A consumer brand sells low-priced flying toys to beginners aged 14 and up, and has them made under contract. It needs a foldable mini camera quadcopter that goes into a coat pocket or a school bag. It should fly indoors and on calm days outdoors, and show its picture live on a phone. Beginners crash, so the owner must be able to change a damaged propeller with a small screwdriver, and the battery without any tool.

It works with the brand's existing 2.4 GHz handset and phone app, and charges from the 5 V micro-USB B lead already in the box. Use is at 0 to 40 °C in dust and short grass, not in rain. The battery must meet IEC 62133-2 and UN 38.3.

The contract maker is a general toy and electronics factory. It has moulding, metal pressing, machining, board assembly, printing, sewing and packing. Its regional suppliers cover castings, springs, fasteners, rubber, foam, motors, cells and optics.

| Target | Value |
|---|---|
| Volume | 200,000 a year |
| Factory cost, with battery, without handset | at most US$12 |
| Folded, all projections included | at most 130 x 105 x 65 mm |
| Open, diagonally over the propeller tips | at most 350 mm |
| Take-off mass | at most 120 g |
| Supply and hover power | 3.7 V, 15 W |
| Hover time | 9 min |
| Full thrust, fresh battery | 0.45 N a rotor, and at least 1.5 times the weight |
| Camera | 720p, adjustable from level to straight down, clear of the floor at any tilt |
| Live picture | at least 50 m in the open |
| Hard landing on one support | 3 N upward |
| Sideways push on the camera | 15 N |
| Blocked propeller | power off within 1 s |

**Design reasoning**

**What the brief asks of the aircraft**

Against the limit of 120 g I first budget 91 g, but the parts may well come to 104 g, so I size the drive for 104 g. Hover then takes 1.02 N / 4 = 0.26 N a rotor. Other cases are 0.45 N at full throttle, 3 N under one leg and 15 N on the camera's side.

**1. Fold the arms in two storeys**

Four arms at one level lie side by side when folded. A 35 mm body and four 18 mm pods make 107 mm, over the 105 limit. End to end, two arms of about 80 mm a side make 160 mm, over the 130 limit. So the front arms sit high, with the motor axis at z = 38.5, and the rear arms low, at 14.2. The rear arms fold forward 110° first, then the front arms fold rearward 103° above them. Folded size is 115 x 91 x 57 mm.

The price is a tight stack: the rear hubs top out at 32.7 and the front hinge screws' heads hang to 32.85, a gap of 0.15 mm. Moulding tolerances and play in the hinges can use that up, so before release the storeys must move apart; the height limit leaves 8 mm. Sinking the screws deeper would gain only 0.1 mm, as the hinge seats round them reach down to 32.95.

**2. Large propellers that fold as well**

Ideal hover power falls as the disc grows. A 106 mm propeller needs about 0.26 N x 3.5 m/s = 0.9 W; one of half that diameter needs twice as much, and the flight time suffers. A 66 mm arm swept 25° puts the rotors 122 mm apart fore and aft, which leaves 16 mm between discs.

A rigid propeller laid along a folded front arm would reach 53 mm past its rotor and make the package about 147 mm long. Each blade therefore turns on its own post, 7.4 mm from the rotor's axis, and spin flings it straight.

**3. A small motor that lies in the arm**

Brushless motors need three-phase drivers. The cost aim decides for brushed coreless motors, 7 x 16 mm, each with one transistor. The motor gives 0.85 N mm continuously, but the rotor needs about 3 N mm in hover, so direct drive fails. A 9-tooth pinion on a 40-tooth crown gear gives 4.44 to 1. At 85 % efficiency the peak is 1.35 x 4.44 x 0.85 = 5.1 N mm, at 32,000 / 4.44 = 7,200 rpm. That is 3.8 W at the shaft. Ideal power for 0.45 N is 2.1 W, so the blades must reach 54 %.

An upright motor with a spur pinion stands at least 20 mm high, against the arm's 11 mm, so it would stick out below the pod and take knocks in a crash. Lying along the arm, the motor is enclosed.

The rotor shaft runs in two bronze bushes, one in the arm and one in the pod cap. Lift pulls the crown gear's hub against a steel washer under the upper bush. The washer's thickness sets the mesh depth and 0.08 mm of end play.

**4. Hinges that hold without a lock**

Each arm's root turns on a 4.2 mm post between two body pieces. A tongue moulded in the root's floor carries a 0.4 mm ridge, which drops into a notch at each end of the swing. At about 20 N/mm it presses 8 N on leaving the notch. On a 30° flank at 5.5 mm radius that holds 8 x tan 30° x 5.5 = 25 N mm before friction, against 5.1 N mm of rotor drag. An O-ring on the post takes up end play.

In a landing the body's rim bears the root from above. At 3 N and 65 mm the moment is 195 N mm. The root's two side walls, about 1.7 x 5.6 mm, see about 11 MPa, against some 40 for ABS.

**5. Legs only in front**

The camera hangs under the nose and needs the height there. The front arms carry 34 mm legs; two hollow feet under the tail complete the stance, and a screwdriver passes through them to the canopy's tail screws. With the tilt axis at z = 16, the lens clears the floor by 3.6 mm looking straight down and by about 3 at the worst tilt.

**6. A camera held by friction**

A tilt motor would add cost and mass. The two head shells close round two 4 mm pins on a bracket instead, and an O-ring squeezed from 1 to 0.78 mm on each side holds the angle. Lugs stop the head at level and at 90°. The pins enter the head by 1.5 mm, so the cheeks must not spread that far under 15 N. Two arches and a bridge tie them together; I estimate 0.35 mm of spread.

**7. Battery and current**

A bought 800 mAh cell with 10 A protection fits a 28 x 65 x 12 mm pack. Hover draws about 4.2 A (1.2 A in each motor at some 75 % duty, and 0.6 A for the boards), and 80 % of the charge lasts 0.64 / 4.2 = 0.152 h, or 9.1 min. Full throttle draws 4 x 2 + 0.6 = 8.6 A. The cell's leads go straight to a blade connector, so the charge board carries only charging current. An off-centre rib keeps the pack from going in the wrong way round.

A blocked motor would draw 6 A. The controller reads a shunt for each motor and limits it to 2 A. After half a second at that limit on under half throttle, it stops all four. Above half throttle that doesn't show a blocked propeller, as 2 A is normal near full throttle, and fingers are at stake. So ten times a second the controller must also switch each motor off for 0.3 ms and read the voltage that it generates. The design doesn't have this yet; it takes a sensing line from each motor. The motor runs at 48,000 rpm unloaded on 3.7 V, so at full throttle it gives 3.7 x 32,000 / 48,000 = 2.5 V; at a standstill it gives none. Five readings in a row under 0.2 V would stop all four motors, 5 x 0.1 = 0.5 s after the block at most. As 0.2 V means 2,600 rpm at the motor, idling must be set faster than that.

**8. Boards and wires**

The flight board lies on the deck above the battery, and the Wi-Fi board in the belly below it. The video aerial is a wire across the bow, more than 30 mm from the cell. Motor leads run inside the arms, round the hinge posts, with a loop for folding. The camera ribbon and the link leads are long enough to plug in with the belly held 30 mm off.

**Making**

- Body, arms, hubs, camera and battery shells: injection-moulded ABS, with walls mostly 1 to 1.1 mm and draft on deep faces. At 200,000 a year the tools pay back. The front arm needs a slide for its leg's channel, the chassis two for its flank holes.
- Blades: moulded PP, which bends in a crash. Pinion: PA6. Crown gear: acetal. Lens window: acrylic.
- Rotor shaft: headed from wire, knurled, hardened and ground.
- Boards: etched FR4. Barometer pad: die-cut foam.
- Bought: motors, bushes, washers, O-rings, camera module, cell, connectors, switch, lamps and 32 tapping screws.
- All four drives share one cap, gear set, shaft and hub.

**Assembly and service**

1. Press the lower bush into the arm, stand the shaft and gear in it and add the washer. Press in the motor, screw on the cover and clip on the cap with its bush.
2. Close the camera head round its bracket and screw the bracket under the chassis.
3. Screw down the flight board. Set the rear arms on their posts, plug in the ribbon and link leads, and close the belly with four screws.
4. Add the nose and front arms, plug in the leads, and fit the canopy with six screws from below.
5. Fit the propellers, then slide in the battery.

For a new blade, one screw from above frees the hub's upper plate; the hub stays on its shaft. Finger and thumb pinch two tabs to release the battery.

**Check against the brief**

| Target | Verdict |
|---|---|
| Volume | The processes suit it; the maker's capacity is to be confirmed |
| Cost | Not costed; brushed motors, shared drive parts and hand tilt serve it, but parts, moulding and assembly must be priced and added up against US$12 |
| Folded size | Met: 115 x 91 x 57 mm |
| Open span | Met: 203 + 106 = 309 mm |
| Mass | To be tested: 91 to 104 g expected |
| Supply and hover power | 3.7 V met; power missed by 0.5 W on the estimate for 104 g (4.2 A x 3.7 V = 15.5 W), to be tested |
| Hover time | To be tested, at 0 °C as well: 9.1 min leaves almost no reserve. At 100 g it would be 0.64 / 4.0 = 0.16 h, or 9.6 min; if the cold takes that, the cell must grow |
| Thrust | To be tested: 1.8 / 1.02 = 1.76 times the weight if each rotor gives 0.45 N |
| Camera | Met: 720p, 0 to 90°, about 3 mm off the floor |
| Live picture | To be tested |
| 3 N landing | To be tested; the arm's root has margin |
| 15 N on the camera | To be tested |
| Blocked propeller | Missed above half throttle, where the controller doesn't stop a blocked motor yet; the voltage reading must be added, then tested from idling to full throttle |
| Blade and battery change | Met: one screw; no tool |
| Battery standards | To be tested on the finished pack |
| Handset, app and charging lead | To be tested; a 2.4 GHz radio and a micro-USB B socket are provided |
| Dust, grass, 0 to 40 °C | To be tested; the vents cool the motors but leave them unsealed |

Weak spots: a fall of a metre onto one leg may still break an arm; drop tests must show whether the root's side walls have to be thicker. Motor brushes wear. Only removing the battery isolates the supply.

Before release, the aircraft must weigh at most 100 g, and pass the load tests at that weight: the motors then take 3.6 A x 3.7 V x (100 / 104)^1.5 = 12.6 W in hover and the boards 2.2 W, together 14.8 W, which must be measured, as the currents are estimates. Where the 4 g can come off has still to be worked out: chassis, canopy and belly weigh 26 g together, so making them a sixth lighter would do, if the thinner walls still fill in the mould and bear the loads. The model doesn't have this change yet, and its parts may still come to 104 g.

design.py (build123d, millimetres) builds the pieces and their assembly, and ends with product, the parts list, where each made piece names the folder of its shop programs. Its other words: bodies: what moves as one, the first standing still; joins: how the copies of a body hold; joints: a tree, each at 0 in the pose drawn; after: joints that move first; holds_by: the pair that keeps a setting, or hand, or load; stops: copies that meet at the end of a range; couples: gears, screws, belts and cables; followers: pushed along until they touch; cables: drawn only; order: each copy with the way it comes from, and how far; show: about six seconds of the product at work; comes_out: pulls right out; limbs: a latch, tab or flap that bends as part of its piece; yearly: how many are made in a year; spec: the ratings, loads, sizes and flows of such a product; drives: what moves each axis; tools: tool points with their payload; balances: it walks, flies, swims or balances. Part 1 of 3:

FILE: design.py
"""Folding mini camera quadcopter. The nose points to -y, the aircraft's left side is +x."""
from functools import cache
from math import acos, cos, degrees, pi, radians, sin, sqrt, tan

from build123d import *


# ---- Moulding and screws
WALL, SHELL = 1.0, 1.1  # the walls of body and battery; those of arms and camera
DRAFT = 0.6
SIDE_DRAFT = 1.0
LEAD = 0.3  # lead-in chamfer
SIDES = (1, -1)
SMALL_SCREW, SMALL_PILOT, SMALL_CLEAR, SMALL_WELL, SMALL_BOSS = 1.4, 1.1, 1.6, 3.0, 3.2
BIG_SCREW, BIG_PILOT, BIG_CLEAR, BIG_WELL, BIG_BOSS = 1.7, 1.35, 1.9, 3.6, 3.8
SCREW_HEADS = {SMALL_SCREW: (2.7, 1.15), BIG_SCREW: (3.2, 1.4)}
BOARD_SCREW_L, SHELL_SCREW_L, BODY_SCREW_L = 4, 5, 8

# ---- Axes
ARM_L = 66  # hinge to rotor
SWEEP = 25  # open arms, from abeam
FRONT_HINGE, FRONT_FOLD = (20, -33, 38.5), 103  # z is the motor's axis; folded, the leg lies beside the rear hinge block
REAR_HINGE, REAR_FOLD = (23, 33.5, 14.2), 110
CAMERA_AXIS, CAMERA_TILT = (0, -48.5, 16), 90  # at any tilt, legs and feet keep the camera 3 off the floor

# ---- Body
BELLY_Z, LOW_SEAM, HIGH_SEAM, DECK_Z = 7.7, 17, 30.5, 34.4
OVERHEAD = 52  # clear above the roof
NOSE_Y, BOW_Y, WING_END_Y, STEP_Y, TAIL_Y = -62.5, -37.3, -15.2, 14.5, 46
FLANK_X, STERN_X = 17.5, 18.4
CANOPY_TAIL_Y, CANOPY_TAIL_LEAN = 44.5, 13
CANOPY_PLAN = [(10.1, NOSE_Y), (22.4, -56.2), (24.7, -40), (25.3, -20), (17.6, -15.2), (17.6, 30.2), (16.9, 31.4), (16.5, CANOPY_TAIL_Y + 1)]
# y, crown z, edge of the sunk panel (x, z), ridge (x, z), z of the shoulder at ROOF_X
ROOF_ROWS = [(-64, 44.0, 9.9, 43.8, 11.8, 45.4, 41.4), (-42, 46.6, 11.1, 46.3, 13.2, 47.7, 43.7), (-20, 48.5, 11.8, 48.1, 14.0, 49.3, 45.3),
             (2, 49.2, 11.7, 48.8, 13.9, 49.5, 45.0), (24, 48.4, 11.7, 47.9, 13.6, 48.0, 41.6), (46, 46.5, 12.0, 46.0, 13.4, 45.7, 37.5)]
ROOF_X, ROOF_WALL, WING_EDGE_R, TAIL_EDGE_R, RIDGE_BLEND = 27, 1.1, 1.3, 1.2, 2
BUTTON_Y, BUTTON_D, BUTTON_NECK, BUTTON_ROOT_Y, BUTTON_SLIT = 5, 9.6, 7, 11.6, 0.6
SWITCH_Y, PLUNGER_Y, PLUNGER_D, PLUNGER_GAP = 3, 2.2, 2.4, 0.25
SKIRT_RISE_Y = (-27.5, -24.5)
HULL_PLAN = [(13.8, BOW_Y), (16, -29), (FLANK_X, -23), (FLANK_X, STEP_Y + 2)]
STERN_DRAFT, BOW_RISE_Y, BOW_RISE = 3.3, -27, 13
DECK_PLAN = [(16.45, WING_END_Y - 2), (16.45, 29.6), (15.75, 31), (15.2, 42.2)]
BLOCK_PLAN, BLOCK_Z, BLOCK_UNDER = [(14, 18.8), (28.4, 27), (28.4, 37.5), (25, 40.7), (14, 44.2)], 20.7, 5.5
HEEL_PLAN, HEEL_Z, HEEL_CORE_AT = [(20, 34), (28.4, 34), (28.4, 45.2), (20, 42.6)], 12.2, (25.4, 41.4)  # the belly's stop behind the open rear arm
FLANK_HOLE_AT, FLANK_HOLE_D = (-9.6, 24), 2.8
FLANGE_PLAN = [(26, -44), (26, -34), (16.5, -23)]
CHIN_UNDER = [(10, 36.4), (15, 32), (21, DECK_Z - WALL), (26, DECK_Z - WALL)]
CHIN_TOP = [(10.4, 37.4), (15.3, 33.2), (21, DECK_Z), (26, DECK_Z)]
CHIN_END_Y = -44
NOSE_X, NOSE_T, NOSE_TAB_W = 21, 1.4, 10
GRILLE_W, GRILLE_Z, GRILLE_SINK = 18, (37.9, 41.6), 0.3
GRILLE_HOLES, GRILLE_HOLE, GRILLE_PITCH = 9, 1.1, 1.9
EYE_X, EYE_Z, EYE_D, LAMP_Y = 17.3, 39.2, 4.6, -54.4
EYE_PANEL = [(11.1, 38), (15.5, 34.2), (20.2, 35.2), (20.2, 41.8), (12.5, 43.6), (11.1, 42.7)]  # the sunk facet round a lamp
LAMP_D, LAMP_FLANGE = 3, 3.8  # 3 mm LED
POST_D, POST_BORE, POST_SHOULDER, STUB_H, HINGE_PAD_D, HINGE_PAD_T = 4.2, 4.4, 6.6, 2.1, 12.8, 1.45
HINGE_SCREW_Z, HINGE_SCREW_L, CANOPY_BORE_Z = 34, 6, 44.8  # the front hinges' screws are sunk, as the folded rear hubs lie under them
ROOT_PLAY = 0.1  # the body's rim lies that far over an arm's root, and bears it in a landing
O_RING_BORE, O_RING_CORD, O_RING_GAP = 4, 1.5, 1.2  # O-ring 4 x 1.5, stretched on its post
RIDGE_X, RIDGE_TOP, RIDGE_H, RIDGE_FLANK, RIDGE_PRELOAD = (4.8, 6.3), 0.5, 0.4, 30, 0.08  # detent
OPEN_STOP_X, FOLDED_STOP_X, STOP_Y, STOP_H = (3.4, 9), (7, 13.4), (4, 7), 2.3  # along and across the arm that they stop
BROW_SCREW, BOW_SCREW, TAIL_SCREW = (21.8, -41.7), (8, -32), (8, 37.5)
FOOT_D = 5.8  # hollow, so that a driver reaches the tail screws
FRAME_YS, FRAME_T, FRAME_X = (-12, SWITCH_Y, 28), 1.2, 11.5  # battery guides
FENCE_Y, BULKHEAD_Y, BULKHEAD_WAIST, PACK_STOP_T = 36.4, 21.4, 11.5, 1.4
LOW_RAIL_Y, HIGH_RAIL_Y, RIB_RAMP = (16, 39), (26.2, 41.5), 0.7  # the battery runs in between two rails, and over a ramp on each cross rib
DECK_VENTS = [(-10, 10, -11, 1), (-10, 10, 5, 26)]
LINK_HOLE = (-2, 5.4, -35.4, -32.1)  # a four-way plug passes
CRADLE_SLOT, CRADLE_TIE_RISE = 6.2, 6.5  # the header's blades pass down the slot
WIRE_HOLE = (13, 16.5, 30.4, 35.4)  # a motor plug passes
BELLY_VENTS, BELLY_VENT_PITCH, BELLY_VENT_Y = 5, 3, 2

# ---- Arm, in its own frame: x from the hinge outward, z = 0 on the motor's axis
ARM_W, ARM_TOP, ARM_SEAM, ARM_FLAT, ARM_CHAMFER = 10, 5.5, 2.7, 5.6, 1.1
ROOT_UNDER, ROOT_SEAM, ROOT_FLOOR, ROOT_END, ROOT_LAP = DECK_Z - FRONT_HINGE[2], 1.5, 2, 13.5, 16
ROOT_WALL = 1.8  # beside the detent's tongue
KEY_X, KEY_Y, KEY_H = (2.4, 10.5), (1.7, 3.05), 1
STEP_X, STEP_SKEW, STEP_RAMP = 12, 26.5, 25
VENT_X, VENT_PITCH, VENT_W, VENT_Y, VENTS = 38, 4.7, 2.2, 2.1, 3
WINDOW_X = (50, 53.5)
TONGUE_X, TONGUE_W, TONGUE_TIP, TONGUE_R, TONGUE_SLIT = (4.4, 13), 5, 1, 1.2, 0.6  # it tapers from the floor's thickness
ARM_SCREW_XS, ARM_SCREW_Z, ARM_BOSS_Z = (19.5, 33), -4, -2.9
POD_D, POD_UNDER, POD_TOP_D, POD_RING, POD_NECK = 18, -4.5, 13.2, (9.6, 6.3), (5.2, 7.2)
CLIP_ANGLES, CLIP_W, CLIP_T, CLIP_ROUND, CLIP_BAND, CLIP_END = (0, 136, -136), 3.3, 1.2, 0.9, -2.6, -6
CLIP_BARB, CLIP_BARB_W, CLIP_RAMP, CLIP_NECK = 0.45, 1.1, 15, 1.3
LIP_R, LIP_H = POD_D / 2 - SHELL, 1
POD_RIB_ANGLE, POD_RIB_H = 55, 0.5
LEG_TOP, LEG_TIP, LEG_W = (-1.7, 7.5), (0.9, 4.2), (8, 6)  # from the rotor's axis

# ---- Drive
MOTOR_D, MOTOR_L, MOTOR_SHAFT, MOTOR_OUT, MOTOR_NOSE = 7, 16, 1, 5, 2.5  # coreless motor 716
MOTOR_X, MOTOR_PLAY = ARM_L - 10.3, 0.3
SADDLE_XS, SADDLE_T = (VENT_X + VENT_PITCH / 2, VENT_X + 1.5 * VENT_PITCH, MOTOR_X - 1.2), 1.15
MOTOR_PRESS, SADDLE_TOP = 0.08, 1.8  # the saddles' cheeks squeeze the can from both sides
MODULE, PINION_TEETH, CROWN_TEETH, PRESSURE, PINION_SHIFT = 0.35, 9, 40, 20, 0.3  # contact ratio 1.3 at both ends of the end play
PINION_L, PINION_X = 4, MOTOR_X + 0.8
CROWN_R, CROWN_TIP, CROWN_ROOT, CROWN_UNDER, BACKLASH = (6.7, 7.6), -1.33, -2.15, -3.05, 0.08
GEAR_HUB_D, GEAR_HUB_Z = 3.4, (-3.15, 3.9)
DISH_R, DISH_H, DISH_RELIEF = (2.2, 4.2), 0.4, 0.2  # the crown's web is dished round the hub and the pod's floor relieved under it, so that the gate's vestige runs free
SHAFT_D, SHAFT_Z, SHAFT_POINT = 1.5, (-5, 11.6), 0.2
GEAR_SEAT_D, GEAR_SEAT_Z, HUB_SEAT_D = 1.6, (-2.6, 3.4), 1.3  # washer and upper bush pass over the hub's seat; both seats are knurled and drawn smooth
KNURL_PRESS, BUSH_PRESS, PLUG_PRESS = 0.02, 0.07, 0.04  # interference; the crests of a knurl add 0.08
BUSH_D, BUSH_L, BUSH_PLAY = 3, 2, 0.04  # sintered bush 1.5 x 3 x 2
WASHER_D, WASHER_T, END_PLAY = 3, 0.2, 0.08  # a shim of 0.1 to 0.3, in steps of 0.05, sets the end play
LOW_BUSH_Z, HIGH_BUSH_Z = GEAR_HUB_Z[0] - END_PLAY - BUSH_L, GEAR_HUB_Z[1] + WASHER_T

# ---- Propeller; z as in the arm
HUB_L, HUB_W, HUB_TOP, HUB_PLATE_T, HUB_UNDER, HUB_FLOOR_T = 22.4, 8.3, 18.5, 1.7, 11.3, 1.6
HUB_HOLE, HUB_DRUM, HUB_NECK, HUB_NECK_Z = 4, 6.6, 4.6, 7.7
HUB_RIB_D, HUB_RIB_ANGLE = 1.1, 47
HUB_SCREW_Z, HUB_BOSS_Z, HUB_SCREW_L = 16, 15, 4
BLADE_PIVOT, BLADE_POST, BLADE_BORE, BLADE_EYE, POST_SINK = 7.4, 3, 3.2, 7.8, 0.7
GATE_FLAT = 0.6  # behind the blade's eye, so that its gate's vestige clears the hub's drum
PROP_R = 53
# radius, depth of the leading edge under the hub's top, pitch angle, width; the shank is flatter, so that it swings between the hub's plates
BLADE_ROWS = [(4, 2.3, 14, 7), (14, 2.2, 20.5, 10), (24, 2.4, 25.5, 13.6), (34, 2.8, 23, 12), (44, 3.25, 20, 10.3), (54, 3.7, 17, 8.6)]
BLADE_LE, BLADE_TE, BLADE_CAMBER_R, BLADE_T, BLADE_EDGE_T = 4.7, -9.2, 17, 1.0, 0.75
BLADE_PLAN = [(BLADE_PIVOT, 3.4), (13.5, BLADE_LE), (PROP_R, BLADE_LE), (PROP_R - 1.2, -4.2), (21.3, BLADE_TE - 0.3), (11.2, -3.4), (BLADE_PIVOT, -3.4)]
BLADE_LEAD_SWING, BLADE_LAG_SWING = 100, 102

# ---- Camera, in its own frame: x along the tilt axis, z along the lens
HEAD_W, HEAD_H, HEAD_R, HEAD_L, HEAD_FACE = 18.8, 14.6, 4, 11.5, (18, 13.2, 4.6)
BEZEL, LENS_WINDOW, WINDOW_T, DOME_D, DOME_H = (16, 11.2, 3.9), (13.8, 9, 2.9), 1.15, 8.2, 0.7
ACRYLIC_INDEX = 1.49
WINDOW_GATE_Y, WINDOW_GATE = 2, (0.8, 0.6)  # on the back half of the window's edge, beside a screw boss
MODULE_W, MODULE_T, BARREL_D, BARREL_L, MODULE_Z = 8, 3, 6.6, 3, 3.8
HEAD_SCREW_X, HEAD_SCREW_Z, RIBBON_SLOT = 5.8, -1.2, 6.4
TRUNNION_D, TRUNNION_X, TRUNNION_PLAY = 4, 7.9, 0.2
TILT_RING_CORD, TILT_RING_GAP = 1, 0.78  # an O-ring 4 x 1 on each trunnion gives the friction
CHEEK_D, CHEEK_X, CHEEK_BOSS_D, CHEEK_BOSS_X, CHEEK_EDGE_R, YOKE_H = 12.6, (HEAD_W / 2 + TILT_RING_GAP, 14.5), 7.4, 15.9, 1.8, 10
BRIDGE_X, BRIDGE_Y, BRIDGE_Z, BRIDGE_T, COLUMN_AT = 5.3, 3.2, 7.7, 1.3, (7.4, 8.6)  # from the tilt axis
ARCH_T, ARCH_HAUNCH, LUG_REACH = 1.5, 0.7, 6.7

# ---- Battery
PACK_W, PACK_Y, PACK_Z, PACK_GAP = 28, (-19, TAIL_Y), (17.2, 29.2), 0.2
PACK_SEAM = sum(PACK_Z) / 2
PACK_GATE_X = -9  # the case's gates lie on its front end, between the header's cradle and the stop
CELL, CELL_Y = (25, 41.5, 8), 23  # lithium polymer cell 802540 with its protection board
LATCH_W, LATCH_T, LATCH_Y, LATCH_BARB, LATCH_LIFT, LATCH_ROOM = 12, 1.6, (33.5, 52.5), 0.85, 5, 1.15
LATCH_ROOT_RIB, GRIP_T, GRIP_LIP = (1.6, 1), 1.3, (1.2, 0.9)  # the rib is low, so that the cell has room to swell
PACK_KEY_X, PACK_KEY, PACK_KEY_PLAY = 9, (1.1, 1), 0.4  # an off-centre rib: any other way round, the pack stops at the bay's mouth
POLE_X, BLADE_Z, CONTACT = 2.5, 22.5, (0.6, 5, 3)
SOCKET, SOCKET_GAP, CUP, HEADER, HEADER_GAP = (9, 7, 5), 0.3, (1.8, 2), (10, 4), 1.2
USB_Y, USB_W = -9.5, 8  # micro-USB B

# ---- Boards
BOARD_T, BOARD_HOLE, BOARD_CORNER = 0.8, 1.7, 1
FLIGHT_W, FLIGHT_Y, FLIGHT_Z = 26, (-30.7, 33), 36.4
FLIGHT_HOLES = [(s * 10.3, y) for y in (-28.2, 30.3) for s in SIDES]
WIFI_W, WIFI_Y, WIFI_Z = 22, (-28.9, 15), 12.4
WIFI_HOLES = [(-8.6, -25.5), (8.6, -3.5)]
CHARGE_W, CHARGE_Y, CHARGE_Z, CHARGE_LAMP_AT = 25.4, (-17.7, 0.5), 19.2, (-8, -6)
THERMISTOR_PAD, SOCKET_Z = (-6.3, -2.6), CHARGE_Z + BOARD_T
PLUG_PITCH, SOCKET_H, PLUG_TOP, PIN_HOLE = 1.25, 4.2, 5.7, 0.5  # 1.25 mm wire-to-board plugs
MOTOR_SOCKETS = [(s * 9.8, y) for y in (-23.8, 25) for s in SIDES]
LAMP_SOCKET, LINK_SOCKET, RIBBON_SOCKET_Y = (-8.6, -9.4), (8.6, -9.4), -16
WIFI_SOCKET, WIFI_SOCKET_TURN = (9, -25), -90  # beside the lane of the ribbon's 12.5 wide tail
RADIO_Y, RADIO_PLUG = 6.45, (-4.5, 5, 3)  # the Wi-Fi module's middle, and its aerial plug from there
HEADER_Y, HEADER_HOLE = PACK_Y[0] - HEADER_GAP - HEADER[1] / 2, 1.3
BAROMETER_AT, AERIAL_AT = (9, 2.5), (-5, 31)
FOAM, FOAM_CORNER, FOAM_SQUEEZE, FOAM_BOSS = (7, 7, 6), 1, 0.2, 6  # its adhesive back is on a boss of the canopy; its bare, open face lies on the barometer
SWITCH_W, SWITCH_H, SWITCH_BODY_H, SWITCH_BUTTON = 6, 4.3, 3.5, 3.5

CUT, KEEP = Mode.SUBTRACT, Mode.INTERSECT


# ---------------------------------------------------------------- sketches and features

def shape(points, r=0, inset=0):
    """A polygon, drawn in by inset, with its corners rounded."""
    with BuildSketch() as sketch:
        with BuildLine():
            Polyline(*points, close=True)
        make_face()
        if inset:
            offset(amount=-inset, kind=Kind.INTERSECTION)
        if r:
            fillet(sketch.vertices(), r)
    return sketch.sketch


def whole(half):
    """The corners of a symmetric outline, from those on its +x side."""
    return [*half, *[(-x, y) for x, y in reversed(half)]]


def rect(x0, x1, y0, y1, r=0):
    return shape([(x0, y0), (x1, y0), (x1, y1), (x0, y1)], r)


def centred(w, h, r=0):
    return rect(-w / 2, w / 2, -h / 2, h / 2, r)


def pad(plan, z0, z1, angle=0):
    """The plan extruded from z0 to z1; it narrows on the way by the draft angle."""
    with BuildPart() as part:
        extrude(plan.moved(Pos(0, 0, z0)), z1 - z0, dir=(0, 0, 1))
        if angle:
            draft(part.faces().filter_by(lambda f: abs(f.normal_at().Z) < 0.01), Plane((0, 0, z0), z_dir=(0, 0, z1 - z0)), angle)
    return part.part


def along_x(section, x0, x1):
    """A section in (y, z), extruded from x0 to x1."""
    with BuildPart() as part:
        extrude(Plane.YZ.offset(x0) * section, x1 - x0, dir=(1, 0, 0))
    return part.part


def along_y(section, y0, y1):
    """A section in (x, z), extruded from y0 to y1."""
    with BuildPart() as part:
        extrude(Plane.XZ.offset(-y0) * section, y1 - y0, dir=(0, 1, 0))
    return part.part


def turned(profile):
    """A profile in (radius, z), revolved about z."""
    with BuildPart() as part:
        revolve(Plane.XZ * shape(profile), Axis.Z)
    return part.part


def pin(d, z0, z1, angle=DRAFT, tip=0, mouth=0):
    """A round boss or core pin, d across at z0. tip chamfers its far end, mouth flares its root."""
    way, r0, r1 = (1 if z1 > z0 else -1), d / 2, d / 2 - abs(z1 - z0) * tan(radians(angle))
    root = [(r0 + mouth, z0), (r0, z0 + way * mouth)] if mouth else [(r0, z0)]
    end = [(r1, z1 - way * tip), (r1 - tip, z1)] if tip else [(r1, z1)]
    return turned([(0, z0), *root, *end, (0, z1)])


def pilot(d, z0, z1):
    """The hole for a tapping screw. A deep one is drafted, and has its size halfway down."""
    deep = abs(z1 - z0) > 5
    return pin(d + deep * abs(z1 - z0) * tan(radians(DRAFT)), z0, z1, angle=deep * DRAFT, mouth=0.2)


def pair(part):
    """A feature of the left side, and its mirror image."""
    return [part, part.mirror(Plane.YZ)]


def at_both(*spots):
    return Locations(*[(s * x, y) for x, y in spots for s in SIDES])


def turn(point, angle, origin=(0, 0)):
    a = radians(angle)
    return (origin[0] + point[0] * cos(a) - point[1] * sin(a), origin[1] + point[0] * sin(a) + point[1] * cos(a))


# ---------------------------------------------------------------- hinges

FRONT_SWING, REAR_SWING = (-SWEEP, FRONT_FOLD - SWEEP), (SWEEP - REAR_FOLD, SWEEP)
FRONT_SEAT_Z, REAR_SEAT_Z = DECK_Z, REAR_HINGE[2] + ROOT_UNDER
FRONT_ROOT_TOP, REAR_ROOT_TOP = FRONT_HINGE[2] + ARM_SEAM, REAR_HINGE[2] + ARM_SEAM


def swing_plan(hinge, swing, play, reach=24):
    """All that a left arm passes over as it folds."""
    half = ARM_W / 2 + play
    with BuildSketch() as sketch:
        with BuildLine():
            first, last, middle = turn((0, -half), swing[0], hinge), turn((0, half), swing[1], hinge), sum(swing) / 2
            Polyline(first, turn((reach, -half), swing[0], hinge), turn((reach * 1.4, 0), middle, hinge), turn((reach, half), swing[1], hinge), last)
            ThreePointArc(last, turn((-half, 0), middle, hinge), first)
        make_face()
    return sketch.sketch


def beside_arm(hinge, angle, xs, ys):
    """A rectangle along and across a left arm that stands at that angle."""
    return rect(*xs, *ys).moved(Location((*hinge[:2], 0), (0, 0, angle)))


def hinge_stub(hinge, z):
    """The lower end of the post, on which an arm's root turns."""
    return pin(POST_D, z, z + STUB_H, tip=0.2, mouth=0.25).moved(Pos(*hinge[:2]))


def ridge(xs, high):
    """The detent's ridge, or its notch: it runs away from the hinge, and hangs under z = 0."""
    with BuildPart() as part:
        add(along_x(shape(whole([(RIDGE_TOP / 2, -high), (RIDGE_TOP / 2 + high / tan(radians(RIDGE_FLANK)), 0)])), *xs))
    return part.part


def notches(hinge, swing, z):
    """The ridge drops into one at each end of the swing. They are too shallow for it, so the tongue still presses there."""
    notch = ridge((RIDGE_X[0] - 0.3, HINGE_PAD_D / 2 + 0.2), RIDGE_H - RIDGE_PRELOAD)
    return [both for a in swing for both in pair(notch.moved(Location((*hinge[:2], z), (0, 0, a))))]


def hinge_post(hinge, seat_z, root_top, top, bore, bore_end):
    """The post that hangs into an arm's root, with the shoulder that squeezes the O-ring. A screw draws it onto the stub."""
    with BuildPart() as post:
        add([pin(POST_SHOULDER, top, root_top + O_RING_GAP), pin(POST_D, root_top + O_RING_GAP, seat_z + STUB_H, tip=LEAD)])
        add(pilot(bore, seat_z + STUB_H, bore_end), mode=CUT)
    return post.part.moved(Pos(*hinge[:2]))


# ---------------------------------------------------------------- canopy and nose

CANOPY_TAIL = Plane((0, CANOPY_TAIL_Y, HIGH_SEAM), z_dir=(0, cos(radians(CANOPY_TAIL_LEAN)), sin(radians(CANOPY_TAIL_LEAN))))


@cache
def roof(depth=0.0):
    """All that lies under the canopy's top, or depth below it: a sunk middle panel, two ridges and sloping shoulders."""
    with BuildPart() as part:
        for y, crown, panel_x, panel_z, ridge_x, ridge_z, edge_z in ROOF_ROWS:
            out = depth * 0.3
            side = [(panel_x + out, panel_z - depth), (ridge_x + out, ridge_z - depth), (ROOF_X, edge_z - depth), (ROOF_X, HIGH_SEAM - 5)]
            with BuildSketch(Plane.XZ.offset(-y)):
                with BuildLine():
                    Polyline(*whole(side))
                    ThreePointArc((-side[0][0], side[0][1]), (0, crown - depth), side[0])
                make_face()
        loft()
    return part.part


@cache
def canopy_sides(inset=0.0):
    """The canopy's plan, drafted, with its leaning tail."""
    with BuildPart() as part:
        add(pad(shape(whole(CANOPY_PLAN), inset=inset), HIGH_SEAM, OVERHEAD, SIDE_DRAFT))
        split(bisect_by=CANOPY_TAIL.offset(-inset), keep=Keep.BOTTOM)
        upright = part.edges().filter_by(lambda e: e.bounding_box().size.Z > 10)
        fillet(upright.filter_by(lambda e: e.center().Y > 35), 3 - inset)
        fillet(part.edges().filter_by(lambda e: e.bounding_box().size.Z > 10 and abs(e.center().Y - CANOPY_PLAN[2][1]) < 2), 120 - inset)
    return part.part


def nose_opening():
    return pad(rect(-NOSE_X, NOSE_X, NOSE_Y - 3, CANOPY_PLAN[1][1] + 1.2), HIGH_SEAM, OVERHEAD, DRAFT)


def arm_slot():
    """The room for the left front arm under the wing; it rises at the rear for the folded arm's roof."""
    low, high = FRONT_ROOT_TOP + ROOT_PLAY, FRONT_HINGE[2] + ARM_TOP + 0.3
    with BuildPart() as slot:
        add(pad(swing_plan(FRONT_HINGE, FRONT_SWING, 0.13), HIGH_SEAM, high + 1, DRAFT))
        add(along_x(shape([(-70, 20), (20, 20), (20, high), (SKIRT_RISE_Y[1], high), (SKIRT_RISE_Y[0], low), (-70, low)]), 0, 70), mode=KEEP)
    return slot.part


def button_slit():
    with BuildSketch() as slit:
        for grow, mode in ((BUTTON_SLIT, Mode.ADD), (0, CUT)):
            with Locations((0, BUTTON_Y)):
                Circle(BUTTON_D / 2 + grow, mode=mode)
            add(rect(-BUTTON_NECK / 2 - grow, BUTTON_NECK / 2 + grow, BUTTON_Y, BUTTON_ROOT_Y), mode=mode)
    return slit.sketch


def button_dish():
    """The mark that the finger feels on the button: an open ring and a bar."""
    with BuildSketch() as mark:
        with Locations((0, BUTTON_Y)):
            Circle(3.1)
            Circle(2.5, mode=CUT)
        add(rect(-1.3, 1.3, 0, BUTTON_Y), mode=CUT)
        add(rect(-0.3, 0.3, BUTTON_Y - 3.3, BUTTON_Y + 0.4))
    return mark.sketch


def open_stop():
    """The open left arm stops against a flat on the brow screw's boss, which the wing's wall and two ribs tie to the hinge post."""
    with BuildPart() as stop:
        add(pad(beside_arm(FRONT_HINGE, FRONT_SWING[0], OPEN_STOP_X, (-STOP_Y[1], -STOP_Y[0])), OVERHEAD - 1, DECK_Z, DRAFT))
        add(pad(beside_arm(FRONT_HINGE, -90, (1, STOP_Y[1]), (-0.3, 1.8)), OVERHEAD - 1, FRONT_ROOT_TOP, DRAFT))
        add(pad(beside_arm(FRONT_HINGE, 20, (2, STOP_Y[1]), (-0.6, 0.6)), OVERHEAD - 1, FRONT_ROOT_TOP + O_RING_GAP + 0.1, DRAFT))
        add(canopy_sides(WALL / 2), mode=KEEP)
        add([arm_slot(), pin(POST_D + 2 * O_RING_CORD + 0.6, DECK_Z, FRONT_ROOT_TOP + O_RING_GAP + 0.1, angle=0).moved(Pos(*FRONT_HINGE[:2]))], mode=CUT)
    return stop.part


PLUNGER_Z = FLIGHT_Z + BOARD_T + SWITCH_H + PLUNGER_GAP
FOAM_TOP = FLIGHT_Z + BOARD_T + FOAM[2] - FOAM_SQUEEZE


def make_canopy():
    with BuildPart() as canopy:
        add(roof())
        fillet(canopy.edges().filter_by(lambda e: 13 < abs(e.center().X) < 15 and e.length > 80), RIDGE_BLEND)
        split(bisect_by=CANOPY_TAIL, keep=Keep.BOTTOM)
        fillet(canopy.edges().filter_by(lambda e: e.center().Y > 38 and e.bounding_box().min.Z > DECK_Z), TAIL_EDGE_R)
        add(canopy_sides(), mode=KEEP)
        fillet(canopy.edges().filter_by(lambda e: abs(e.center().X) > 22.5 and e.center().Z > 42), WING_EDGE_R)
        with BuildPart(mode=CUT):  # the room inside, open at the nose
            add([canopy_sides(WALL), nose_opening()])
            add(roof(ROOF_WALL), mode=KEEP)
        add(pad(rect(-30, 30, -70, WING_END_Y + 0.1), HIGH_SEAM - 1, DECK_Z), mode=CUT)
        add(pair(arm_slot()), mode=CUT)
        with BuildPart():  # posts, stops, bosses, the button's plunger and ribs behind the grille
            add(pair(hinge_post(FRONT_HINGE, FRONT_SEAT_Z, FRONT_ROOT_TOP, OVERHEAD - 1, SMALL_PILOT, CANOPY_BORE_Z)))
            add(pair(open_stop()))
            with at_both(BROW_SCREW, TAIL_SCREW):
                add(pin(BIG_BOSS + 0.3, OVERHEAD - 1, DECK_Z))
                add(pilot(BIG_PILOT, DECK_Z, CANOPY_BORE_Z - 0.8), mode=CUT)
            with Locations((0, PLUNGER_Y)):
                add(pin(PLUNGER_D, OVERHEAD - 1, PLUNGER_Z))
            with Locations(BAROMETER_AT):
                add(pin(FOAM_BOSS, OVERHEAD - 1, FOAM_TOP))
                add(pin(FOAM_BOSS - 2 * WALL - 0.1, FOAM_TOP, OVERHEAD - 1), mode=CUT)
            add(pair(pad(rect(6, 7.1, NOSE_Y + NOSE_T + 0.3, NOSE_Y + 4.5), GRILLE_Z[1] + 4.4, GRILLE_Z[1] - 0.2, DRAFT)))
            add(roof(ROOF_WALL / 2), mode=KEEP)
        add(pad(button_slit(), ROOF_ROWS[3][1] - 3, OVERHEAD), mode=CUT)
        add(pad(button_dish(), ROOF_ROWS[3][1] - 0.25, OVERHEAD), mode=CUT)
    return canopy.part


def chin_section(line, z, lift=0.0):
    """The section between one of the chin's lines and the height z."""
    return shape(whole([*[(x, h + lift) for x, h in line], (line[-1][0], z)]))


def nose_tab(play=0.0):
    return rect(-NOSE_TAB_W / 2 - play, NOSE_TAB_W / 2 + play, NOSE_Y + NOSE_T - play, NOSE_Y + NOSE_T + SHELL + play)


def make_nose():
    with BuildPart() as nose:
        add(canopy_sides())
        add(canopy_sides(NOSE_T), mode=CUT)
        add(pad(rect(-NOSE_X + 0.1, NOSE_X - 0.1, NOSE_Y - 3, CANOPY_PLAN[1][1] + 1), HIGH_SEAM, OVERHEAD, DRAFT), mode=KEEP)
        with BuildPart():  # lamp sleeves
            with Locations(*[Location((s * EYE_X, 0, EYE_Z), (90, 0, 0)) for s in SIDES]):
                add(pin(EYE_D + 2.2, -NOSE_Y, -LAMP_Y))
            add(canopy_sides(NOSE_T / 2), mode=KEEP)
        add(roof(ROOF_WALL + 0.08), mode=KEEP)
        add(along_y(chin_section(CHIN_TOP, 20, 0.03), -70, -50), mode=CUT)
        add(pad(nose_tab(), CHIN_UNDER[0][1], CHIN_TOP[0][1] + 0.5))
        add(pad(rect(-NOSE_TAB_W / 2, NOSE_TAB_W / 2, NOSE_Y + NOSE_T - 0.3, NOSE_Y + NOSE_T + SHELL), CHIN_TOP[0][1] + 0.03, CHIN_TOP[0][1] + 0.9))
        add(along_y(rect(-GRILLE_W / 2, GRILLE_W / 2, *GRILLE_Z, 0.5), NOSE_Y - 1, NOSE_Y + GRILLE_SINK), mode=CUT)
        with BuildPart(mode=CUT):
            add(pair(along_y(shape(EYE_PANEL, 0.6), NOSE_Y - 1, LAMP_Y)))
            add(canopy_sides(GRILLE_SINK), mode=CUT)
        for count, row in ((GRILLE_HOLES, 1), (GRILLE_HOLES - 1, -1)):
            with Locations(Plane.XZ.offset(-NOSE_Y)), Locations((0, sum(GRILLE_Z) / 2 + row * GRILLE_PITCH * 0.43)), GridLocations(GRILLE_PITCH, 0, count, 1):
                add(pin(GRILLE_HOLE + 0.1, 0, -NOSE_T - 0.2, angle=8), mode=CUT)
        with Locations(*[Location((s * EYE_X, 0, EYE_Z), (90, 0, 0)) for s in SIDES]):
            add([pin(EYE_D, -NOSE_Y, -LAMP_Y + 2.4), pin(LAMP_D + 0.1, -LAMP_Y, -LAMP_Y + 2.5, angle=0, mouth=0.2)], mode=CUT)
    return nose.part


# ---------------------------------------------------------------- chassis and belly

HULL_LOW_INSET = (HIGH_SEAM - LOW_SEAM) * tan(radians(DRAFT))
BAY_X, BAY_TOP = PACK_W / 2 + PACK_GAP, PACK_Z[1] + PACK_GAP


def hull_plan(inset=0.0):
    return shape(whole(HULL_PLAN[:-1] + [(FLANK_X, HULL_PLAN[-1][1] + inset)]), 1.5, inset)


def stern_plan(inset=0.0):
    with BuildSketch() as sketch:
        add(rect(-STERN_X + inset, STERN_X - inset, STEP_Y + inset, TAIL_Y - inset))
        fillet(sketch.vertices().group_by(Axis.Y)[-1], 2.5 - inset)
    return sketch.sketch


def stern(inset, top):
    """The rear of the hull: its flanks lean more than its ends."""
    with BuildPart() as part:
        add(pad(rect(-STERN_X + inset, STERN_X - inset, STEP_Y + inset, TAIL_Y - inset), LOW_SEAM, top))
        seam = Plane.XY.offset(LOW_SEAM)
        draft(part.faces().filter_by(Axis.X), seam, STERN_DRAFT)
        draft(part.faces().filter_by(Axis.Y).sort_by(Axis.Y)[0], seam, SIDE_DRAFT if inset else -SIDE_DRAFT)
        draft(part.faces().filter_by(Axis.Y), seam, SIDE_DRAFT)
        fillet(part.edges().filter_by(lambda e: e.bounding_box().size.Z > 5 and e.center().Y > 40), 2.5 - inset)
    return part.part


def block_plan(inset=0.0):
    return shape(BLOCK_PLAN, 2.2 - inset, inset)


def block_cap(inset=0.0):
    with BuildPart() as part:
        add(pad(block_plan(inset), LOW_SEAM, BLOCK_Z - inset, 3))
        fillet(part.faces().sort_by(Axis.Z)[-1].edges(), 1.4 - inset)
    return part.part


def bay_mouth():
    return pad(rect(-BAY_X - 0.15, BAY_X + 0.15, TAIL_Y - 2.5, TAIL_Y + 3), LOW_SEAM, BAY_TOP, DRAFT)


def wire_holes():
    """The rear motors' leads rise beside the battery."""
    return pair(pad(rect(*WIRE_HOLE, 0.8), DECK_Z, HIGH_SEAM - WALL - 0.5, DRAFT))


def flank_hole(reach=FLANK_X + 1):
    with BuildPart() as hole:
        with Locations(Location((0, *FLANK_HOLE_AT), (0, 90, 0))):
            add(pin(FLANK_HOLE_D, FLANK_X - 1.5 * WALL, reach, angle=0))
    return hole.part


def bow_core():
    """The bow's screw bosses are cored out from above."""
    return pin(BIG_BOSS - 1.8, DECK_Z, LOW_SEAM + BODY_SCREW_L + 3.5)


def header_pocket():
    """The battery header's foot is a snug fit in it."""
    plan = centred(HEADER[0] + 0.1, HEADER[1]).moved(Pos(0, HEADER_Y))
    return pad(plan, SOCKET_Z, DECK_Z, -DRAFT)


def header_cradle():
    """A channel round the header's left side, tied to the bow's screw boss: it takes the push and pull of the battery off the board."""
    side, front, under = HEADER[0] / 2 + 0.2, HEADER_Y - HEADER[1] / 2 - HEADER_GAP + 0.05, DECK_Z - WALL
    with BuildPart() as cradle:
        add(pad(shape([(side, front + 1), (side + 1.25, front + 1), (BOW_SCREW[0] + 0.2, BOW_SCREW[1] + 1.3), (BOW_SCREW[0] - 1.1, BOW_SCREW[1] + 1.1)]), under, SOCKET_Z, DRAFT))
        add(along_x(shape([(front, SOCKET_Z), (BOW_SCREW[1], SOCKET_Z + CRADLE_TIE_RISE), (BOW_SCREW[1], SOCKET_Z)]), 0, FLANK_X), mode=CUT)
        add(pad(rect(CRADLE_SLOT / 2, side + WALL + 0.05, front, PACK_Y[0] - 0.05), under, SOCKET_Z, DRAFT))
    return cradle.part


def rib_ramp(y, z, way, reach):
    """The chamfer on the edge of a cross rib that the incoming battery meets; way is 1 on a rib above it."""
    edge = y + FRAME_T / 2
    return along_x(shape([(edge - RIB_RAMP, z), (edge + 0.1, z), (edge + 0.1, z + way * (RIB_RAMP + 0.1))]), -reach, reach)


def make_chassis():
    under = DECK_Z - WALL
    with BuildPart() as chassis:
        add(pad(hull_plan(-(DECK_Z - HIGH_SEAM) * tan(radians(DRAFT))), DECK_Z, LOW_SEAM, DRAFT))
        add(pad(rect(-30, 30, WING_END_Y, 50), HIGH_SEAM, OVERHEAD), mode=CUT)
        add(stern(0, HIGH_SEAM))
        with BuildPart():  # hinge blocks, blended into the flanks
            add(block_cap())
            with BuildPart(mode=CUT):
                add(block_cap(WALL))
                split(bisect_by=Plane.YZ.offset(STERN_X + 0.05))
            add(along_y(shape([(STERN_X - 1, BLOCK_Z - 0.5), (STERN_X + 0.8, BLOCK_Z - 0.5), (STERN_X + 0.8, BLOCK_Z), (STERN_X - 1, BLOCK_Z + 1.8)]), 24.6, 40.8))
            add(hinge_post(REAR_HINGE, REAR_SEAT_Z, REAR_ROOT_TOP, BLOCK_Z - WALL / 2, BIG_PILOT, BLOCK_Z - WALL))
            mirror(about=Plane.YZ)
        add(pad(shape(whole(DECK_PLAN), 1.5), HIGH_SEAM - WALL, DECK_Z, DRAFT))
        with BuildPart():  # hinge flange and chin
            add(pad(shape(whole(FLANGE_PLAN)), under, DECK_Z))
            with BuildPart():
                add(along_y(chin_section(CHIN_TOP, 20), NOSE_Y - 1, CHIN_END_Y))
                add(along_y(chin_section(CHIN_UNDER, 20), NOSE_Y - 1, CHIN_END_Y), mode=CUT)
            add(along_y(shape(whole([CHIN_TOP[0], (13.9, DECK_Z), (13.9, under)])), CHIN_END_Y, CHIN_END_Y + WALL))
            add(pair(along_y(shape([(13.4, under), CHIN_UNDER[1], CHIN_UNDER[2]]), CHIN_END_Y, CHIN_END_Y + WALL)))
            add(pad(shape(whole(CANOPY_PLAN), inset=0.05), HIGH_SEAM - 2, OVERHEAD), mode=KEEP)
            add(pad(nose_tab(0.1), HIGH_SEAM, OVERHEAD), mode=CUT)
        with BuildPart():  # seats of the front arms, and their stops when folded
            add(pad(beside_arm(FRONT_HINGE, FRONT_SWING[1], FOLDED_STOP_X, STOP_Y), DECK_Z, DECK_Z + STOP_H))
            add(pad(swing_plan(FRONT_HINGE, FRONT_SWING, 0.02), FRONT_ROOT_TOP, DECK_Z, SIDE_DRAFT), mode=CUT)
            add(hinge_stub(FRONT_HINGE, FRONT_SEAT_Z))
            with Locations(FRONT_HINGE[:2]):
                add(pin(HINGE_PAD_D, DECK_Z, DECK_Z - HINGE_PAD_T))
            mirror(about=Plane.YZ)
        with BuildPart(mode=CUT):  # the battery bay, open below and at the tail
            add([pad(hull_plan(HULL_LOW_INSET + 0.95), LOW_SEAM, HIGH_SEAM - WALL, DRAFT), stern(WALL, HIGH_SEAM - WALL)])
            with BuildPart():
                add(pad(shape(whole([(x, y) for x, y in HULL_PLAN[:2] + [(16.45, -25)] + DECK_PLAN[1:]]), 0.6, WALL + 0.3), HIGH_SEAM - WALL, under, DRAFT))
            add(bay_mouth())
        for y in (*FRAME_YS, FENCE_Y):  # the last two keep the rear motors' leads off the battery
            add(pair(pad(rect(BAY_X - 0.17, FLANK_X if y > STEP_Y else FLANK_X - 0.6, y - FRAME_T / 2, y + FRAME_T / 2), HIGH_SEAM - WALL / 2, LOW_SEAM + 2, DRAFT)))
            add(pair(pad(rect(FRAME_X, FLANK_X - 2.1, y - FRAME_T / 2, y + FRAME_T / 2), under + 0.5, BAY_TOP, DRAFT)))
            add(rib_ramp(y, BAY_TOP, 1, BAY_X - 0.2), mode=CUT)
        add(pad(rect(-0.55, 0.55, *HIGH_RAIL_Y), under + 0.5, HIGH_SEAM - WALL, DRAFT))
        add(pair(header_cradle()))
        add(pair(pad(rect(FRAME_X, FLANK_X - 0.6, PACK_Y[0] - PACK_STOP_T, PACK_Y[0] + 0.09), under + 0.5, LOW_SEAM + 2, DRAFT)))  # the battery's stops
        add(pad(rect(-FRAME_X - 0.5, FRAME_X + 0.5, SWITCH_Y - 0.55, SWITCH_Y + 0.55), under - 2, FLIGHT_Z))  # bears the board under the switch
        with at_both(BOW_SCREW):
            add(pin(BIG_BOSS + 0.2, under, LOW_SEAM))
            add([pilot(BIG_PILOT, LOW_SEAM, LOW_SEAM + BODY_SCREW_L), bow_core()], mode=CUT)
        with Locations(*FLIGHT_HOLES):
            add([pin(SMALL_BOSS + 0.2, DECK_Z, FLIGHT_Z), pin(SMALL_BOSS, under, under - 1)])
            add(pilot(SMALL_PILOT, FLIGHT_Z, under - 1), mode=CUT)
        with at_both(BROW_SCREW, TAIL_SCREW):
            add(pin(BIG_CLEAR, under, DECK_Z, angle=0), mode=CUT)
        with at_both((COLUMN_AT[0], CAMERA_AXIS[1] + COLUMN_AT[1])):
            add(pin(SMALL_CLEAR, under, DECK_Z, angle=0), mode=CUT)
        with at_both(FRONT_HINGE[:2]):
            add([pin(SMALL_WELL, DECK_Z - HINGE_PAD_T, HINGE_SCREW_Z, angle=0), pin(SMALL_CLEAR, HINGE_SCREW_Z, DECK_Z + STUB_H, angle=0)], mode=CUT)
        add(notches(FRONT_HINGE, FRONT_SWING, FRONT_SEAT_Z), mode=CUT)
        blade_way = rect(-CRADLE_SLOT / 2, CRADLE_SLOT / 2, HEADER_Y, PACK_Y[0] + CONTACT[1] + LEAD)
        add([header_pocket(), pad(blade_way, under, DECK_Z), *[pad(rect(*hole, 0.8), under, DECK_Z) for hole in (LINK_HOLE, *DECK_VENTS)], *wire_holes(), *pair(flank_hole())], mode=CUT)
    return chassis.part


def bow_rise(inset=0.0):
    """The belly sweeps up toward the camera."""
    return Plane((0, BOW_RISE_Y, BELLY_Z), z_dir=(0, sin(radians(BOW_RISE)), cos(radians(BOW_RISE)))).offset(inset)


def belly_tub(inset=0.0):
    """The belly's outer body, or the room inside it."""
    block_floor = REAR_SEAT_Z - (WALL - inset) * HINGE_PAD_T if inset else BLOCK_UNDER
    with BuildPart() as tub:
        for plan, floor in ((hull_plan(HULL_LOW_INSET + inset), BELLY_Z + inset), (stern_plan(inset), BELLY_Z + inset), (block_plan(inset), block_floor)):
            with BuildPart() as bowl:
                add(pad(plan, LOW_SEAM, floor, SIDE_DRAFT))
                fillet(bowl.faces().sort_by(Axis.Z)[0].edges(), 0.5 if floor == block_floor else 1.2 - inset * 0.8)
        add(bowl.part.mirror(Plane.YZ))
        add(pad(centred(2 * (STERN_X - 1.3), 200), 0, BELLY_Z), mode=CUT)
        split(bisect_by=bow_rise(inset))
    return tub.part


def heel():
    """The open left rear arm stops against it, and the motor's leads pass over it. The wall above it is drafted the other way."""
    with BuildPart() as part:
        add(pad(shape(HEEL_PLAN, 1.2), LOW_SEAM, BLOCK_UNDER, SIDE_DRAFT))
        fillet(part.faces().sort_by(Axis.Z)[0].edges(), 0.5)
        split(bisect_by=Plane.XY.offset(HEEL_Z), keep=Keep.BOTTOM)
        with BuildSketch(mode=Mode.PRIVATE) as wall:
            add(block_plan(-0.1))
            add(block_plan(WALL + 0.2), mode=CUT)
            add(rect(HEEL_PLAN[0][0], 26.5, 38, 50), mode=KEEP)
        add(pad(wall.sketch, HEEL_Z, LOW_SEAM, DRAFT))
    return part.part


def block_pockets():
    """The hinge blocks are hollow from below, round the screws' heads; a solid corner ties the post to the heel."""
    with BuildSketch() as plan:
        add(block_plan(WALL + 0.3))
        add(rect(STERN_X - 0.2, 40, 0, 60), mode=KEEP)
    with BuildPart() as pocket:
        add(pad(plan.sketch, BLOCK_UNDER, REAR_SEAT_Z - HINGE_PAD_T, DRAFT))
        add(pad(beside_arm(REAR_HINGE, REAR_SWING[1], (2.2, 10), (-1.5, 10)), REAR_SEAT_Z - HINGE_PAD_T, BLOCK_UNDER, DRAFT), mode=CUT)
    return [*pair(pocket.part), *pair(pin(2.6, BLOCK_UNDER, REAR_SEAT_Z - HINGE_PAD_T).moved(Pos(*HEEL_CORE_AT)))]


def belly_notches():
    """The slots of the rear arms, the way of the camera's ribbon, and that of the battery's key."""
    slot = pad(swing_plan(REAR_HINGE, REAR_SWING, 0.03), LOW_SEAM, REAR_SEAT_Z, SIDE_DRAFT)
    key = centred(PACK_KEY[0] + 2 * PACK_KEY_PLAY, 4).moved(Pos(PACK_KEY_X, TAIL_Y))
    return [*pair(slot), pad(key, LOW_SEAM, PACK_Z[0] - PACK_KEY[1] - PACK_KEY_PLAY, 3), pad(rect(-RIBBON_SLOT / 2 - 0.4, RIBBON_SLOT / 2 + 0.4, BOW_Y - 2, BOW_Y + 3), LOW_SEAM, LOW_SEAM - 3, DRAFT)]


BOW_SCREW_Z = LOW_SEAM - 1.4

def make_belly():
    floor = BELLY_Z + WALL
    with BuildPart() as belly:
        add(belly_tub())
        add(belly_tub(WALL), mode=CUT)
        add(pair(heel()))
        add(pad(rect(0.5 - STERN_X, STERN_X - 0.5, BULKHEAD_Y - FRAME_T / 2, BULKHEAD_Y + FRAME_T / 2), floor, LOW_SEAM, DRAFT))  # backs the folded arms' stops
        add([pad(centred(2 * FRAME_X, 3).moved(Pos(0, BULKHEAD_Y)), LOW_SEAM, BULKHEAD_WAIST, SIDE_DRAFT), rib_ramp(BULKHEAD_Y, LOW_SEAM, -1, BAY_X + 0.3)], mode=CUT)
        with BuildPart():  # the battery's rail: it ducks under the latch, and its toe bears the Wi-Fi board
            add(pad(rect(-0.55, 0.55, WIFI_Y[1] - 1.5, TAIL_Y - WALL / 2), floor, LOW_SEAM, DRAFT))
            add(along_x(shape([(0, floor), (0, WIFI_Z), (LOW_RAIL_Y[0] - 0.2, WIFI_Z), (LOW_RAIL_Y[0], LOW_SEAM), (LOW_RAIL_Y[1], LOW_SEAM), (TAIL_Y, LOW_SEAM - 1.8), (TAIL_Y, floor)]), -1, 1), mode=KEEP)
        add(belly_notches(), mode=CUT)
        add(block_pockets(), mode=CUT)
        with BuildPart():  # the seat swells under the arm, so that the detent's ridge has a track all the way
            with Locations(REAR_HINGE[:2]):
                add(pin(HINGE_PAD_D, REAR_SEAT_Z, REAR_SEAT_Z - HINGE_PAD_T))
            split(bisect_by=Plane.YZ.offset(BLOCK_PLAN[1][0] - WALL))
            add(hinge_stub(REAR_HINGE, REAR_SEAT_Z))
            mirror(about=Plane.YZ)
        with at_both(REAR_HINGE[:2]):
            add(pin(BIG_CLEAR, REAR_SEAT_Z - HINGE_PAD_T, REAR_SEAT_Z + STUB_H, angle=0), mode=CUT)
        add(notches(REAR_HINGE, REAR_SWING, REAR_SEAT_Z), mode=CUT)
        for y in FRAME_YS[:2]:  # rails of the battery, with lugs that locate the belly in the chassis
            add(pair(pad(rect(FRAME_X, FLANK_X - 0.8, y - FRAME_T / 2, y + FRAME_T / 2), floor, LOW_SEAM, DRAFT)))
            add(pair(pad(rect(BAY_X + 0.5, FLANK_X - 1.2, y - WALL / 2, y + WALL / 2), LOW_SEAM, LOW_SEAM + 1.5, 2)))
            add(rib_ramp(y, LOW_SEAM, -1, BAY_X + 0.3), mode=CUT)
        with at_both(BOW_SCREW):
            add(pin(BIG_WELL + 2.1, floor, LOW_SEAM))
            add([pin(BIG_WELL + 0.1, BELLY_Z, BOW_SCREW_Z), pin(BIG_CLEAR, BOW_SCREW_Z, LOW_SEAM, angle=0)], mode=CUT)
        split(bisect_by=bow_rise())
        with Locations(*WIFI_HOLES):
            add(pin(SMALL_BOSS + 0.2, floor, WIFI_Z))
            add(pilot(SMALL_PILOT, WIFI_Z, floor - 0.1), mode=CUT)
        with at_both(TAIL_SCREW):  # feet
            add(pin(FOOT_D, BELLY_Z, 0, angle=1.5, tip=LEAD))
            add(pin(FOOT_D - 2 * WALL, floor, 0, angle=1.5), mode=CUT)
        with BuildSketch(Plane.XY.offset(BELLY_Z)):  # vents under the Wi-Fi board
            with Locations((0, BELLY_VENT_Y)), GridLocations(BELLY_VENT_PITCH, 0, BELLY_VENTS, 1):
                SlotOverall(20, 1.3, rotation=90)
        extrude(amount=WALL, mode=CUT)
    return belly.part


# ---------------------------------------------------------------- arms

def arm_plan(x1, inset=0.0):
    half = ARM_W / 2 - inset
    with BuildSketch() as sketch:
        with BuildLine():
            Polyline((0, -half), (x1, -half), (x1, half), (0, half))
            ThreePointArc((0, half), (-half, 0), (0, -half))
        make_face()
    return sketch.sketch


def arm_roof(x0, x1, inset=0.0):
    """The chamfered roof of the arm, or the room under it."""
    half, flat = ARM_W / 2 - inset * 1.25, ARM_FLAT / 2 - inset * 0.5
    return along_x(shape(whole([(half, ARM_SEAM), (flat, ARM_TOP - inset)])), x0, x1)


def arm_trough(inset=0.0):
    """The outer body of the arm's lower shell with its pod, or the room inside it."""
    under, root, corner = -ARM_TOP + inset, ROOT_UNDER + inset * ROOT_FLOOR / SHELL, ARM_W / 2 - ARM_CHAMFER - inset * 0.5
    end = ARM_L - POD_D / 2 + 2.5
    with BuildPart() as trough:
        add(pad(arm_plan(end, inset), ARM_SEAM, under, SIDE_DRAFT))
        add(along_x(shape(whole([(corner - 0.15, under), (corner + 3, under + 3.15), (corner + 3, ARM_SEAM)])), -10, ARM_L), mode=KEEP)
        add(along_y(shape([(-10, root), (ROOT_END + inset * 0.5, root), (ROOT_END + inset * 0.5 + 6, root - 6), (-10, root - 6)], 1.5), -10, 10), mode=CUT)
        foot = end - 1.3 - inset * 0.5  # the floor ramps up to the pod's
        add(along_y(shape([(foot, under), (foot + 1, under + 1), (ARM_L, under + 1), (ARM_L, under)]), -10, 10), mode=CUT)
        with Locations((ARM_L, 0)):
            add(pin(POD_D - 1.9 * inset, ARM_SEAM, POD_UNDER + inset, SIDE_DRAFT))
    return trough.part


def vent_xs():
    return [VENT_X + k * VENT_PITCH for k in range(VENTS)]


def under_vents():
    return [pad(rect(x - VENT_W / 2, x + VENT_W / 2, s * (VENT_Y + 0.4), s * 7, 0.8), -ARM_TOP - 1, -ARM_TOP + 1.9) for x in vent_xs() for s in SIDES]


def wire_window():
    return pad(rect(-7, -2.9, -2.6, 2.6), ARM_SEAM, ROOT_UNDER + ROOT_FLOOR, DRAFT)


def motor_room():
    with BuildPart() as room:
        with Locations(Location((MOTOR_X, 0, 0), (0, -90, 0))):
            add(pin(MOTOR_D, 0, MOTOR_L + MOTOR_PLAY, angle=0))
    return room.part


def saddle_room():
    """The can bottoms on a round seat, between two cheeks that are a little too close and lead it in."""
    cheek = (MOTOR_D - MOTOR_PRESS) / 2
    span = (MOTOR_X - MOTOR_L - MOTOR_PLAY, MOTOR_X)
    with BuildPart() as room:
        add(motor_room())
        add(along_x(rect(-cheek, cheek, -MOTOR_D, 0), *span), mode=KEEP)
        add(along_x(shape(whole([(cheek, 0), (cheek + 0.01, 0.6), (ARM_W / 2 - SHELL + 0.05, SADDLE_TOP), (ARM_W / 2 - SHELL + 0.05, ARM_SEAM)])), *span))
    return room.part


def motor_keeper(x, width):
    """A rib under the roof, which lies on the can."""
    with BuildPart() as rib:
        add(pad(centred(SADDLE_T, width).moved(Pos(x, 0)), ARM_SEAM + 0.1, ARM_TOP - SHELL / 2))
        add(motor_room(), mode=CUT)
    return rib.part


def tongue_room():
    """Frees the detent's tongue from the root's floor: a slit with round ends, and the taper of the tongue's top."""
    (tip, root), half, floor = TONGUE_X, TONGUE_W / 2, ROOT_UNDER + ROOT_FLOOR
    tongue = rect(tip, root + 6, -half, half, TONGUE_R)
    with BuildSketch() as slit:
        add(rect(tip - TONGUE_SLIT, root + 4, -half - TONGUE_SLIT, half + TONGUE_SLIT, TONGUE_R + TONGUE_SLIT))
        add([tongue, rect(root, root + 6, -ARM_W, ARM_W)], mode=CUT)
        with Locations(*[(root, s * (half + TONGUE_SLIT / 2)) for s in SIDES]):
            Circle(TONGUE_SLIT / 2)
    with BuildPart() as room:
        add(along_y(shape([(tip, ROOT_UNDER + TONGUE_TIP), (root, floor), (tip, floor)]), -half, half))
        add(pad(tongue, ROOT_UNDER, floor), mode=KEEP)
        add(pad(slit.sketch, -ARM_TOP, floor))
    return room.part


def bush_seat(z0, z1):
    """A six-sided hole: the bush crushes the middle of each flat."""
    with BuildPart() as seat:
        with BuildSketch(Plane.XY.offset(z0)):
            RegularPolygon((BUSH_D - BUSH_PRESS) / 2, 6, major_radius=False)
        extrude(amount=z1 - z0)
        add(pin(BUSH_D + 0.4, z0, z0 + (LEAD if z1 > z0 else -LEAD), angle=45))
    return seat.part


def arm_shell():
    floor, pod_floor = -ARM_TOP + SHELL, POD_UNDER + SHELL
    with BuildPart() as arm:
        add(arm_trough())
        add([arm_trough(SHELL), wire_window(), pad(rect(-7, ROOT_LAP, -7, 7), ROOT_SEAM, ARM_TOP)], mode=CUT)
        with BuildPart():  # the root's thick walls
            inner = ARM_W / 2 - ROOT_WALL
            for s in SIDES:
                add(pad(shape([(-2, s * 4.3), (1.5, s * inner), (ROOT_END + 1, s * inner), (ROOT_END + 7, s * 4.3)]), floor - 0.1, ROOT_SEAM, DRAFT))
            add(arm_trough(SHELL / 2), mode=KEEP)
        add(under_vents(), mode=CUT)
        add(pin(POST_BORE, ROOT_UNDER, ROOT_UNDER + ROOT_FLOOR, angle=0, mouth=LEAD), mode=CUT)
        add(tongue_room(), mode=CUT)
        with Locations((0, 0, ROOT_UNDER)):
            add(ridge(RIDGE_X, RIDGE_H))
        with Locations(*[(x, 0) for x in ARM_SCREW_XS]):
            add(pin(SMALL_WELL + 2.3, floor, ARM_BOSS_Z + 0.5))
            add([pin(SMALL_WELL, -ARM_TOP, ARM_SCREW_Z), pin(SMALL_CLEAR, ARM_SCREW_Z, ARM_BOSS_Z, angle=0), pin(SMALL_BOSS + 0.15, ARM_BOSS_Z + 0.5, ARM_BOSS_Z, angle=0)], mode=CUT)
        with BuildPart():  # the motor's saddles and end stops
            for x in SADDLE_XS:
                add(pad(rect(x - SADDLE_T / 2, x + SADDLE_T / 2, -4.4, 4.4), floor, SADDLE_TOP, DRAFT))
            add(pad(rect(MOTOR_X - MOTOR_L - MOTOR_PLAY - SHELL, SADDLE_XS[0], -2, 2), floor, -2.2))
            add(saddle_room(), mode=CUT)
            add(pad(rect(MOTOR_X, MOTOR_X + SHELL, -4.4, 4.4), floor, -2.3))
        with Locations((ARM_L, 0)):  # seat of the lower bush
            add(pin(BUSH_D + 2.5, POD_UNDER, LOW_BUSH_Z - SHELL, tip=LEAD))
            add(bush_seat(pod_floor, LOW_BUSH_Z), mode=CUT)
            add(turned([(DISH_R[0], pod_floor), (DISH_R[0] + DISH_RELIEF, pod_floor - DISH_RELIEF), (DISH_R[1], pod_floor - DISH_RELIEF), (DISH_R[1] + DISH_RELIEF, pod_floor)]), mode=CUT)
    return arm.part


def make_rear_arm():
    return arm_shell()


LEG_Z = (POD_UNDER, -FRONT_HINGE[2])


def leg_side():
    top, tip = LEG_Z
    with BuildSketch() as side:
        add(shape([(ARM_L + LEG_TOP[0], top), (ARM_L + LEG_TOP[1], top), (ARM_L + LEG_TIP[1], tip), (ARM_L + LEG_TIP[0], tip)]))
        fillet(side.vertices().group_by(Axis.Y)[0], 1.3)
    return side.sketch


def leg_channel(reach=4):
    """The leg is a channel, open toward the body and at its tip; the mould's slide forms it."""
    top, tip = LEG_Z[0] - 2 * SHELL, LEG_Z[1] - SHELL
    with BuildPart() as channel:
        front = shape(whole([(LEG_W[1] / 2 - SHELL - 0.15, tip), (LEG_W[0] / 2 - SHELL - 0.15, top)]))
        add(along_x(front, ARM_L - reach, ARM_L + LEG_TOP[1]))
        draft(channel.faces().filter_by(lambda f: abs(f.normal_at().X) < 0.01), Plane((ARM_L, 0, 0), z_dir=(1, 0, 0)), DRAFT)
        split(bisect_by=Plane((ARM_L + LEG_TIP[1] - 1.3 * SHELL, 0, LEG_Z[1]), z_dir=(LEG_Z[0] - LEG_Z[1], 0, LEG_TIP[1] - LEG_TOP[1])), keep=Keep.BOTTOM)
    return channel.part
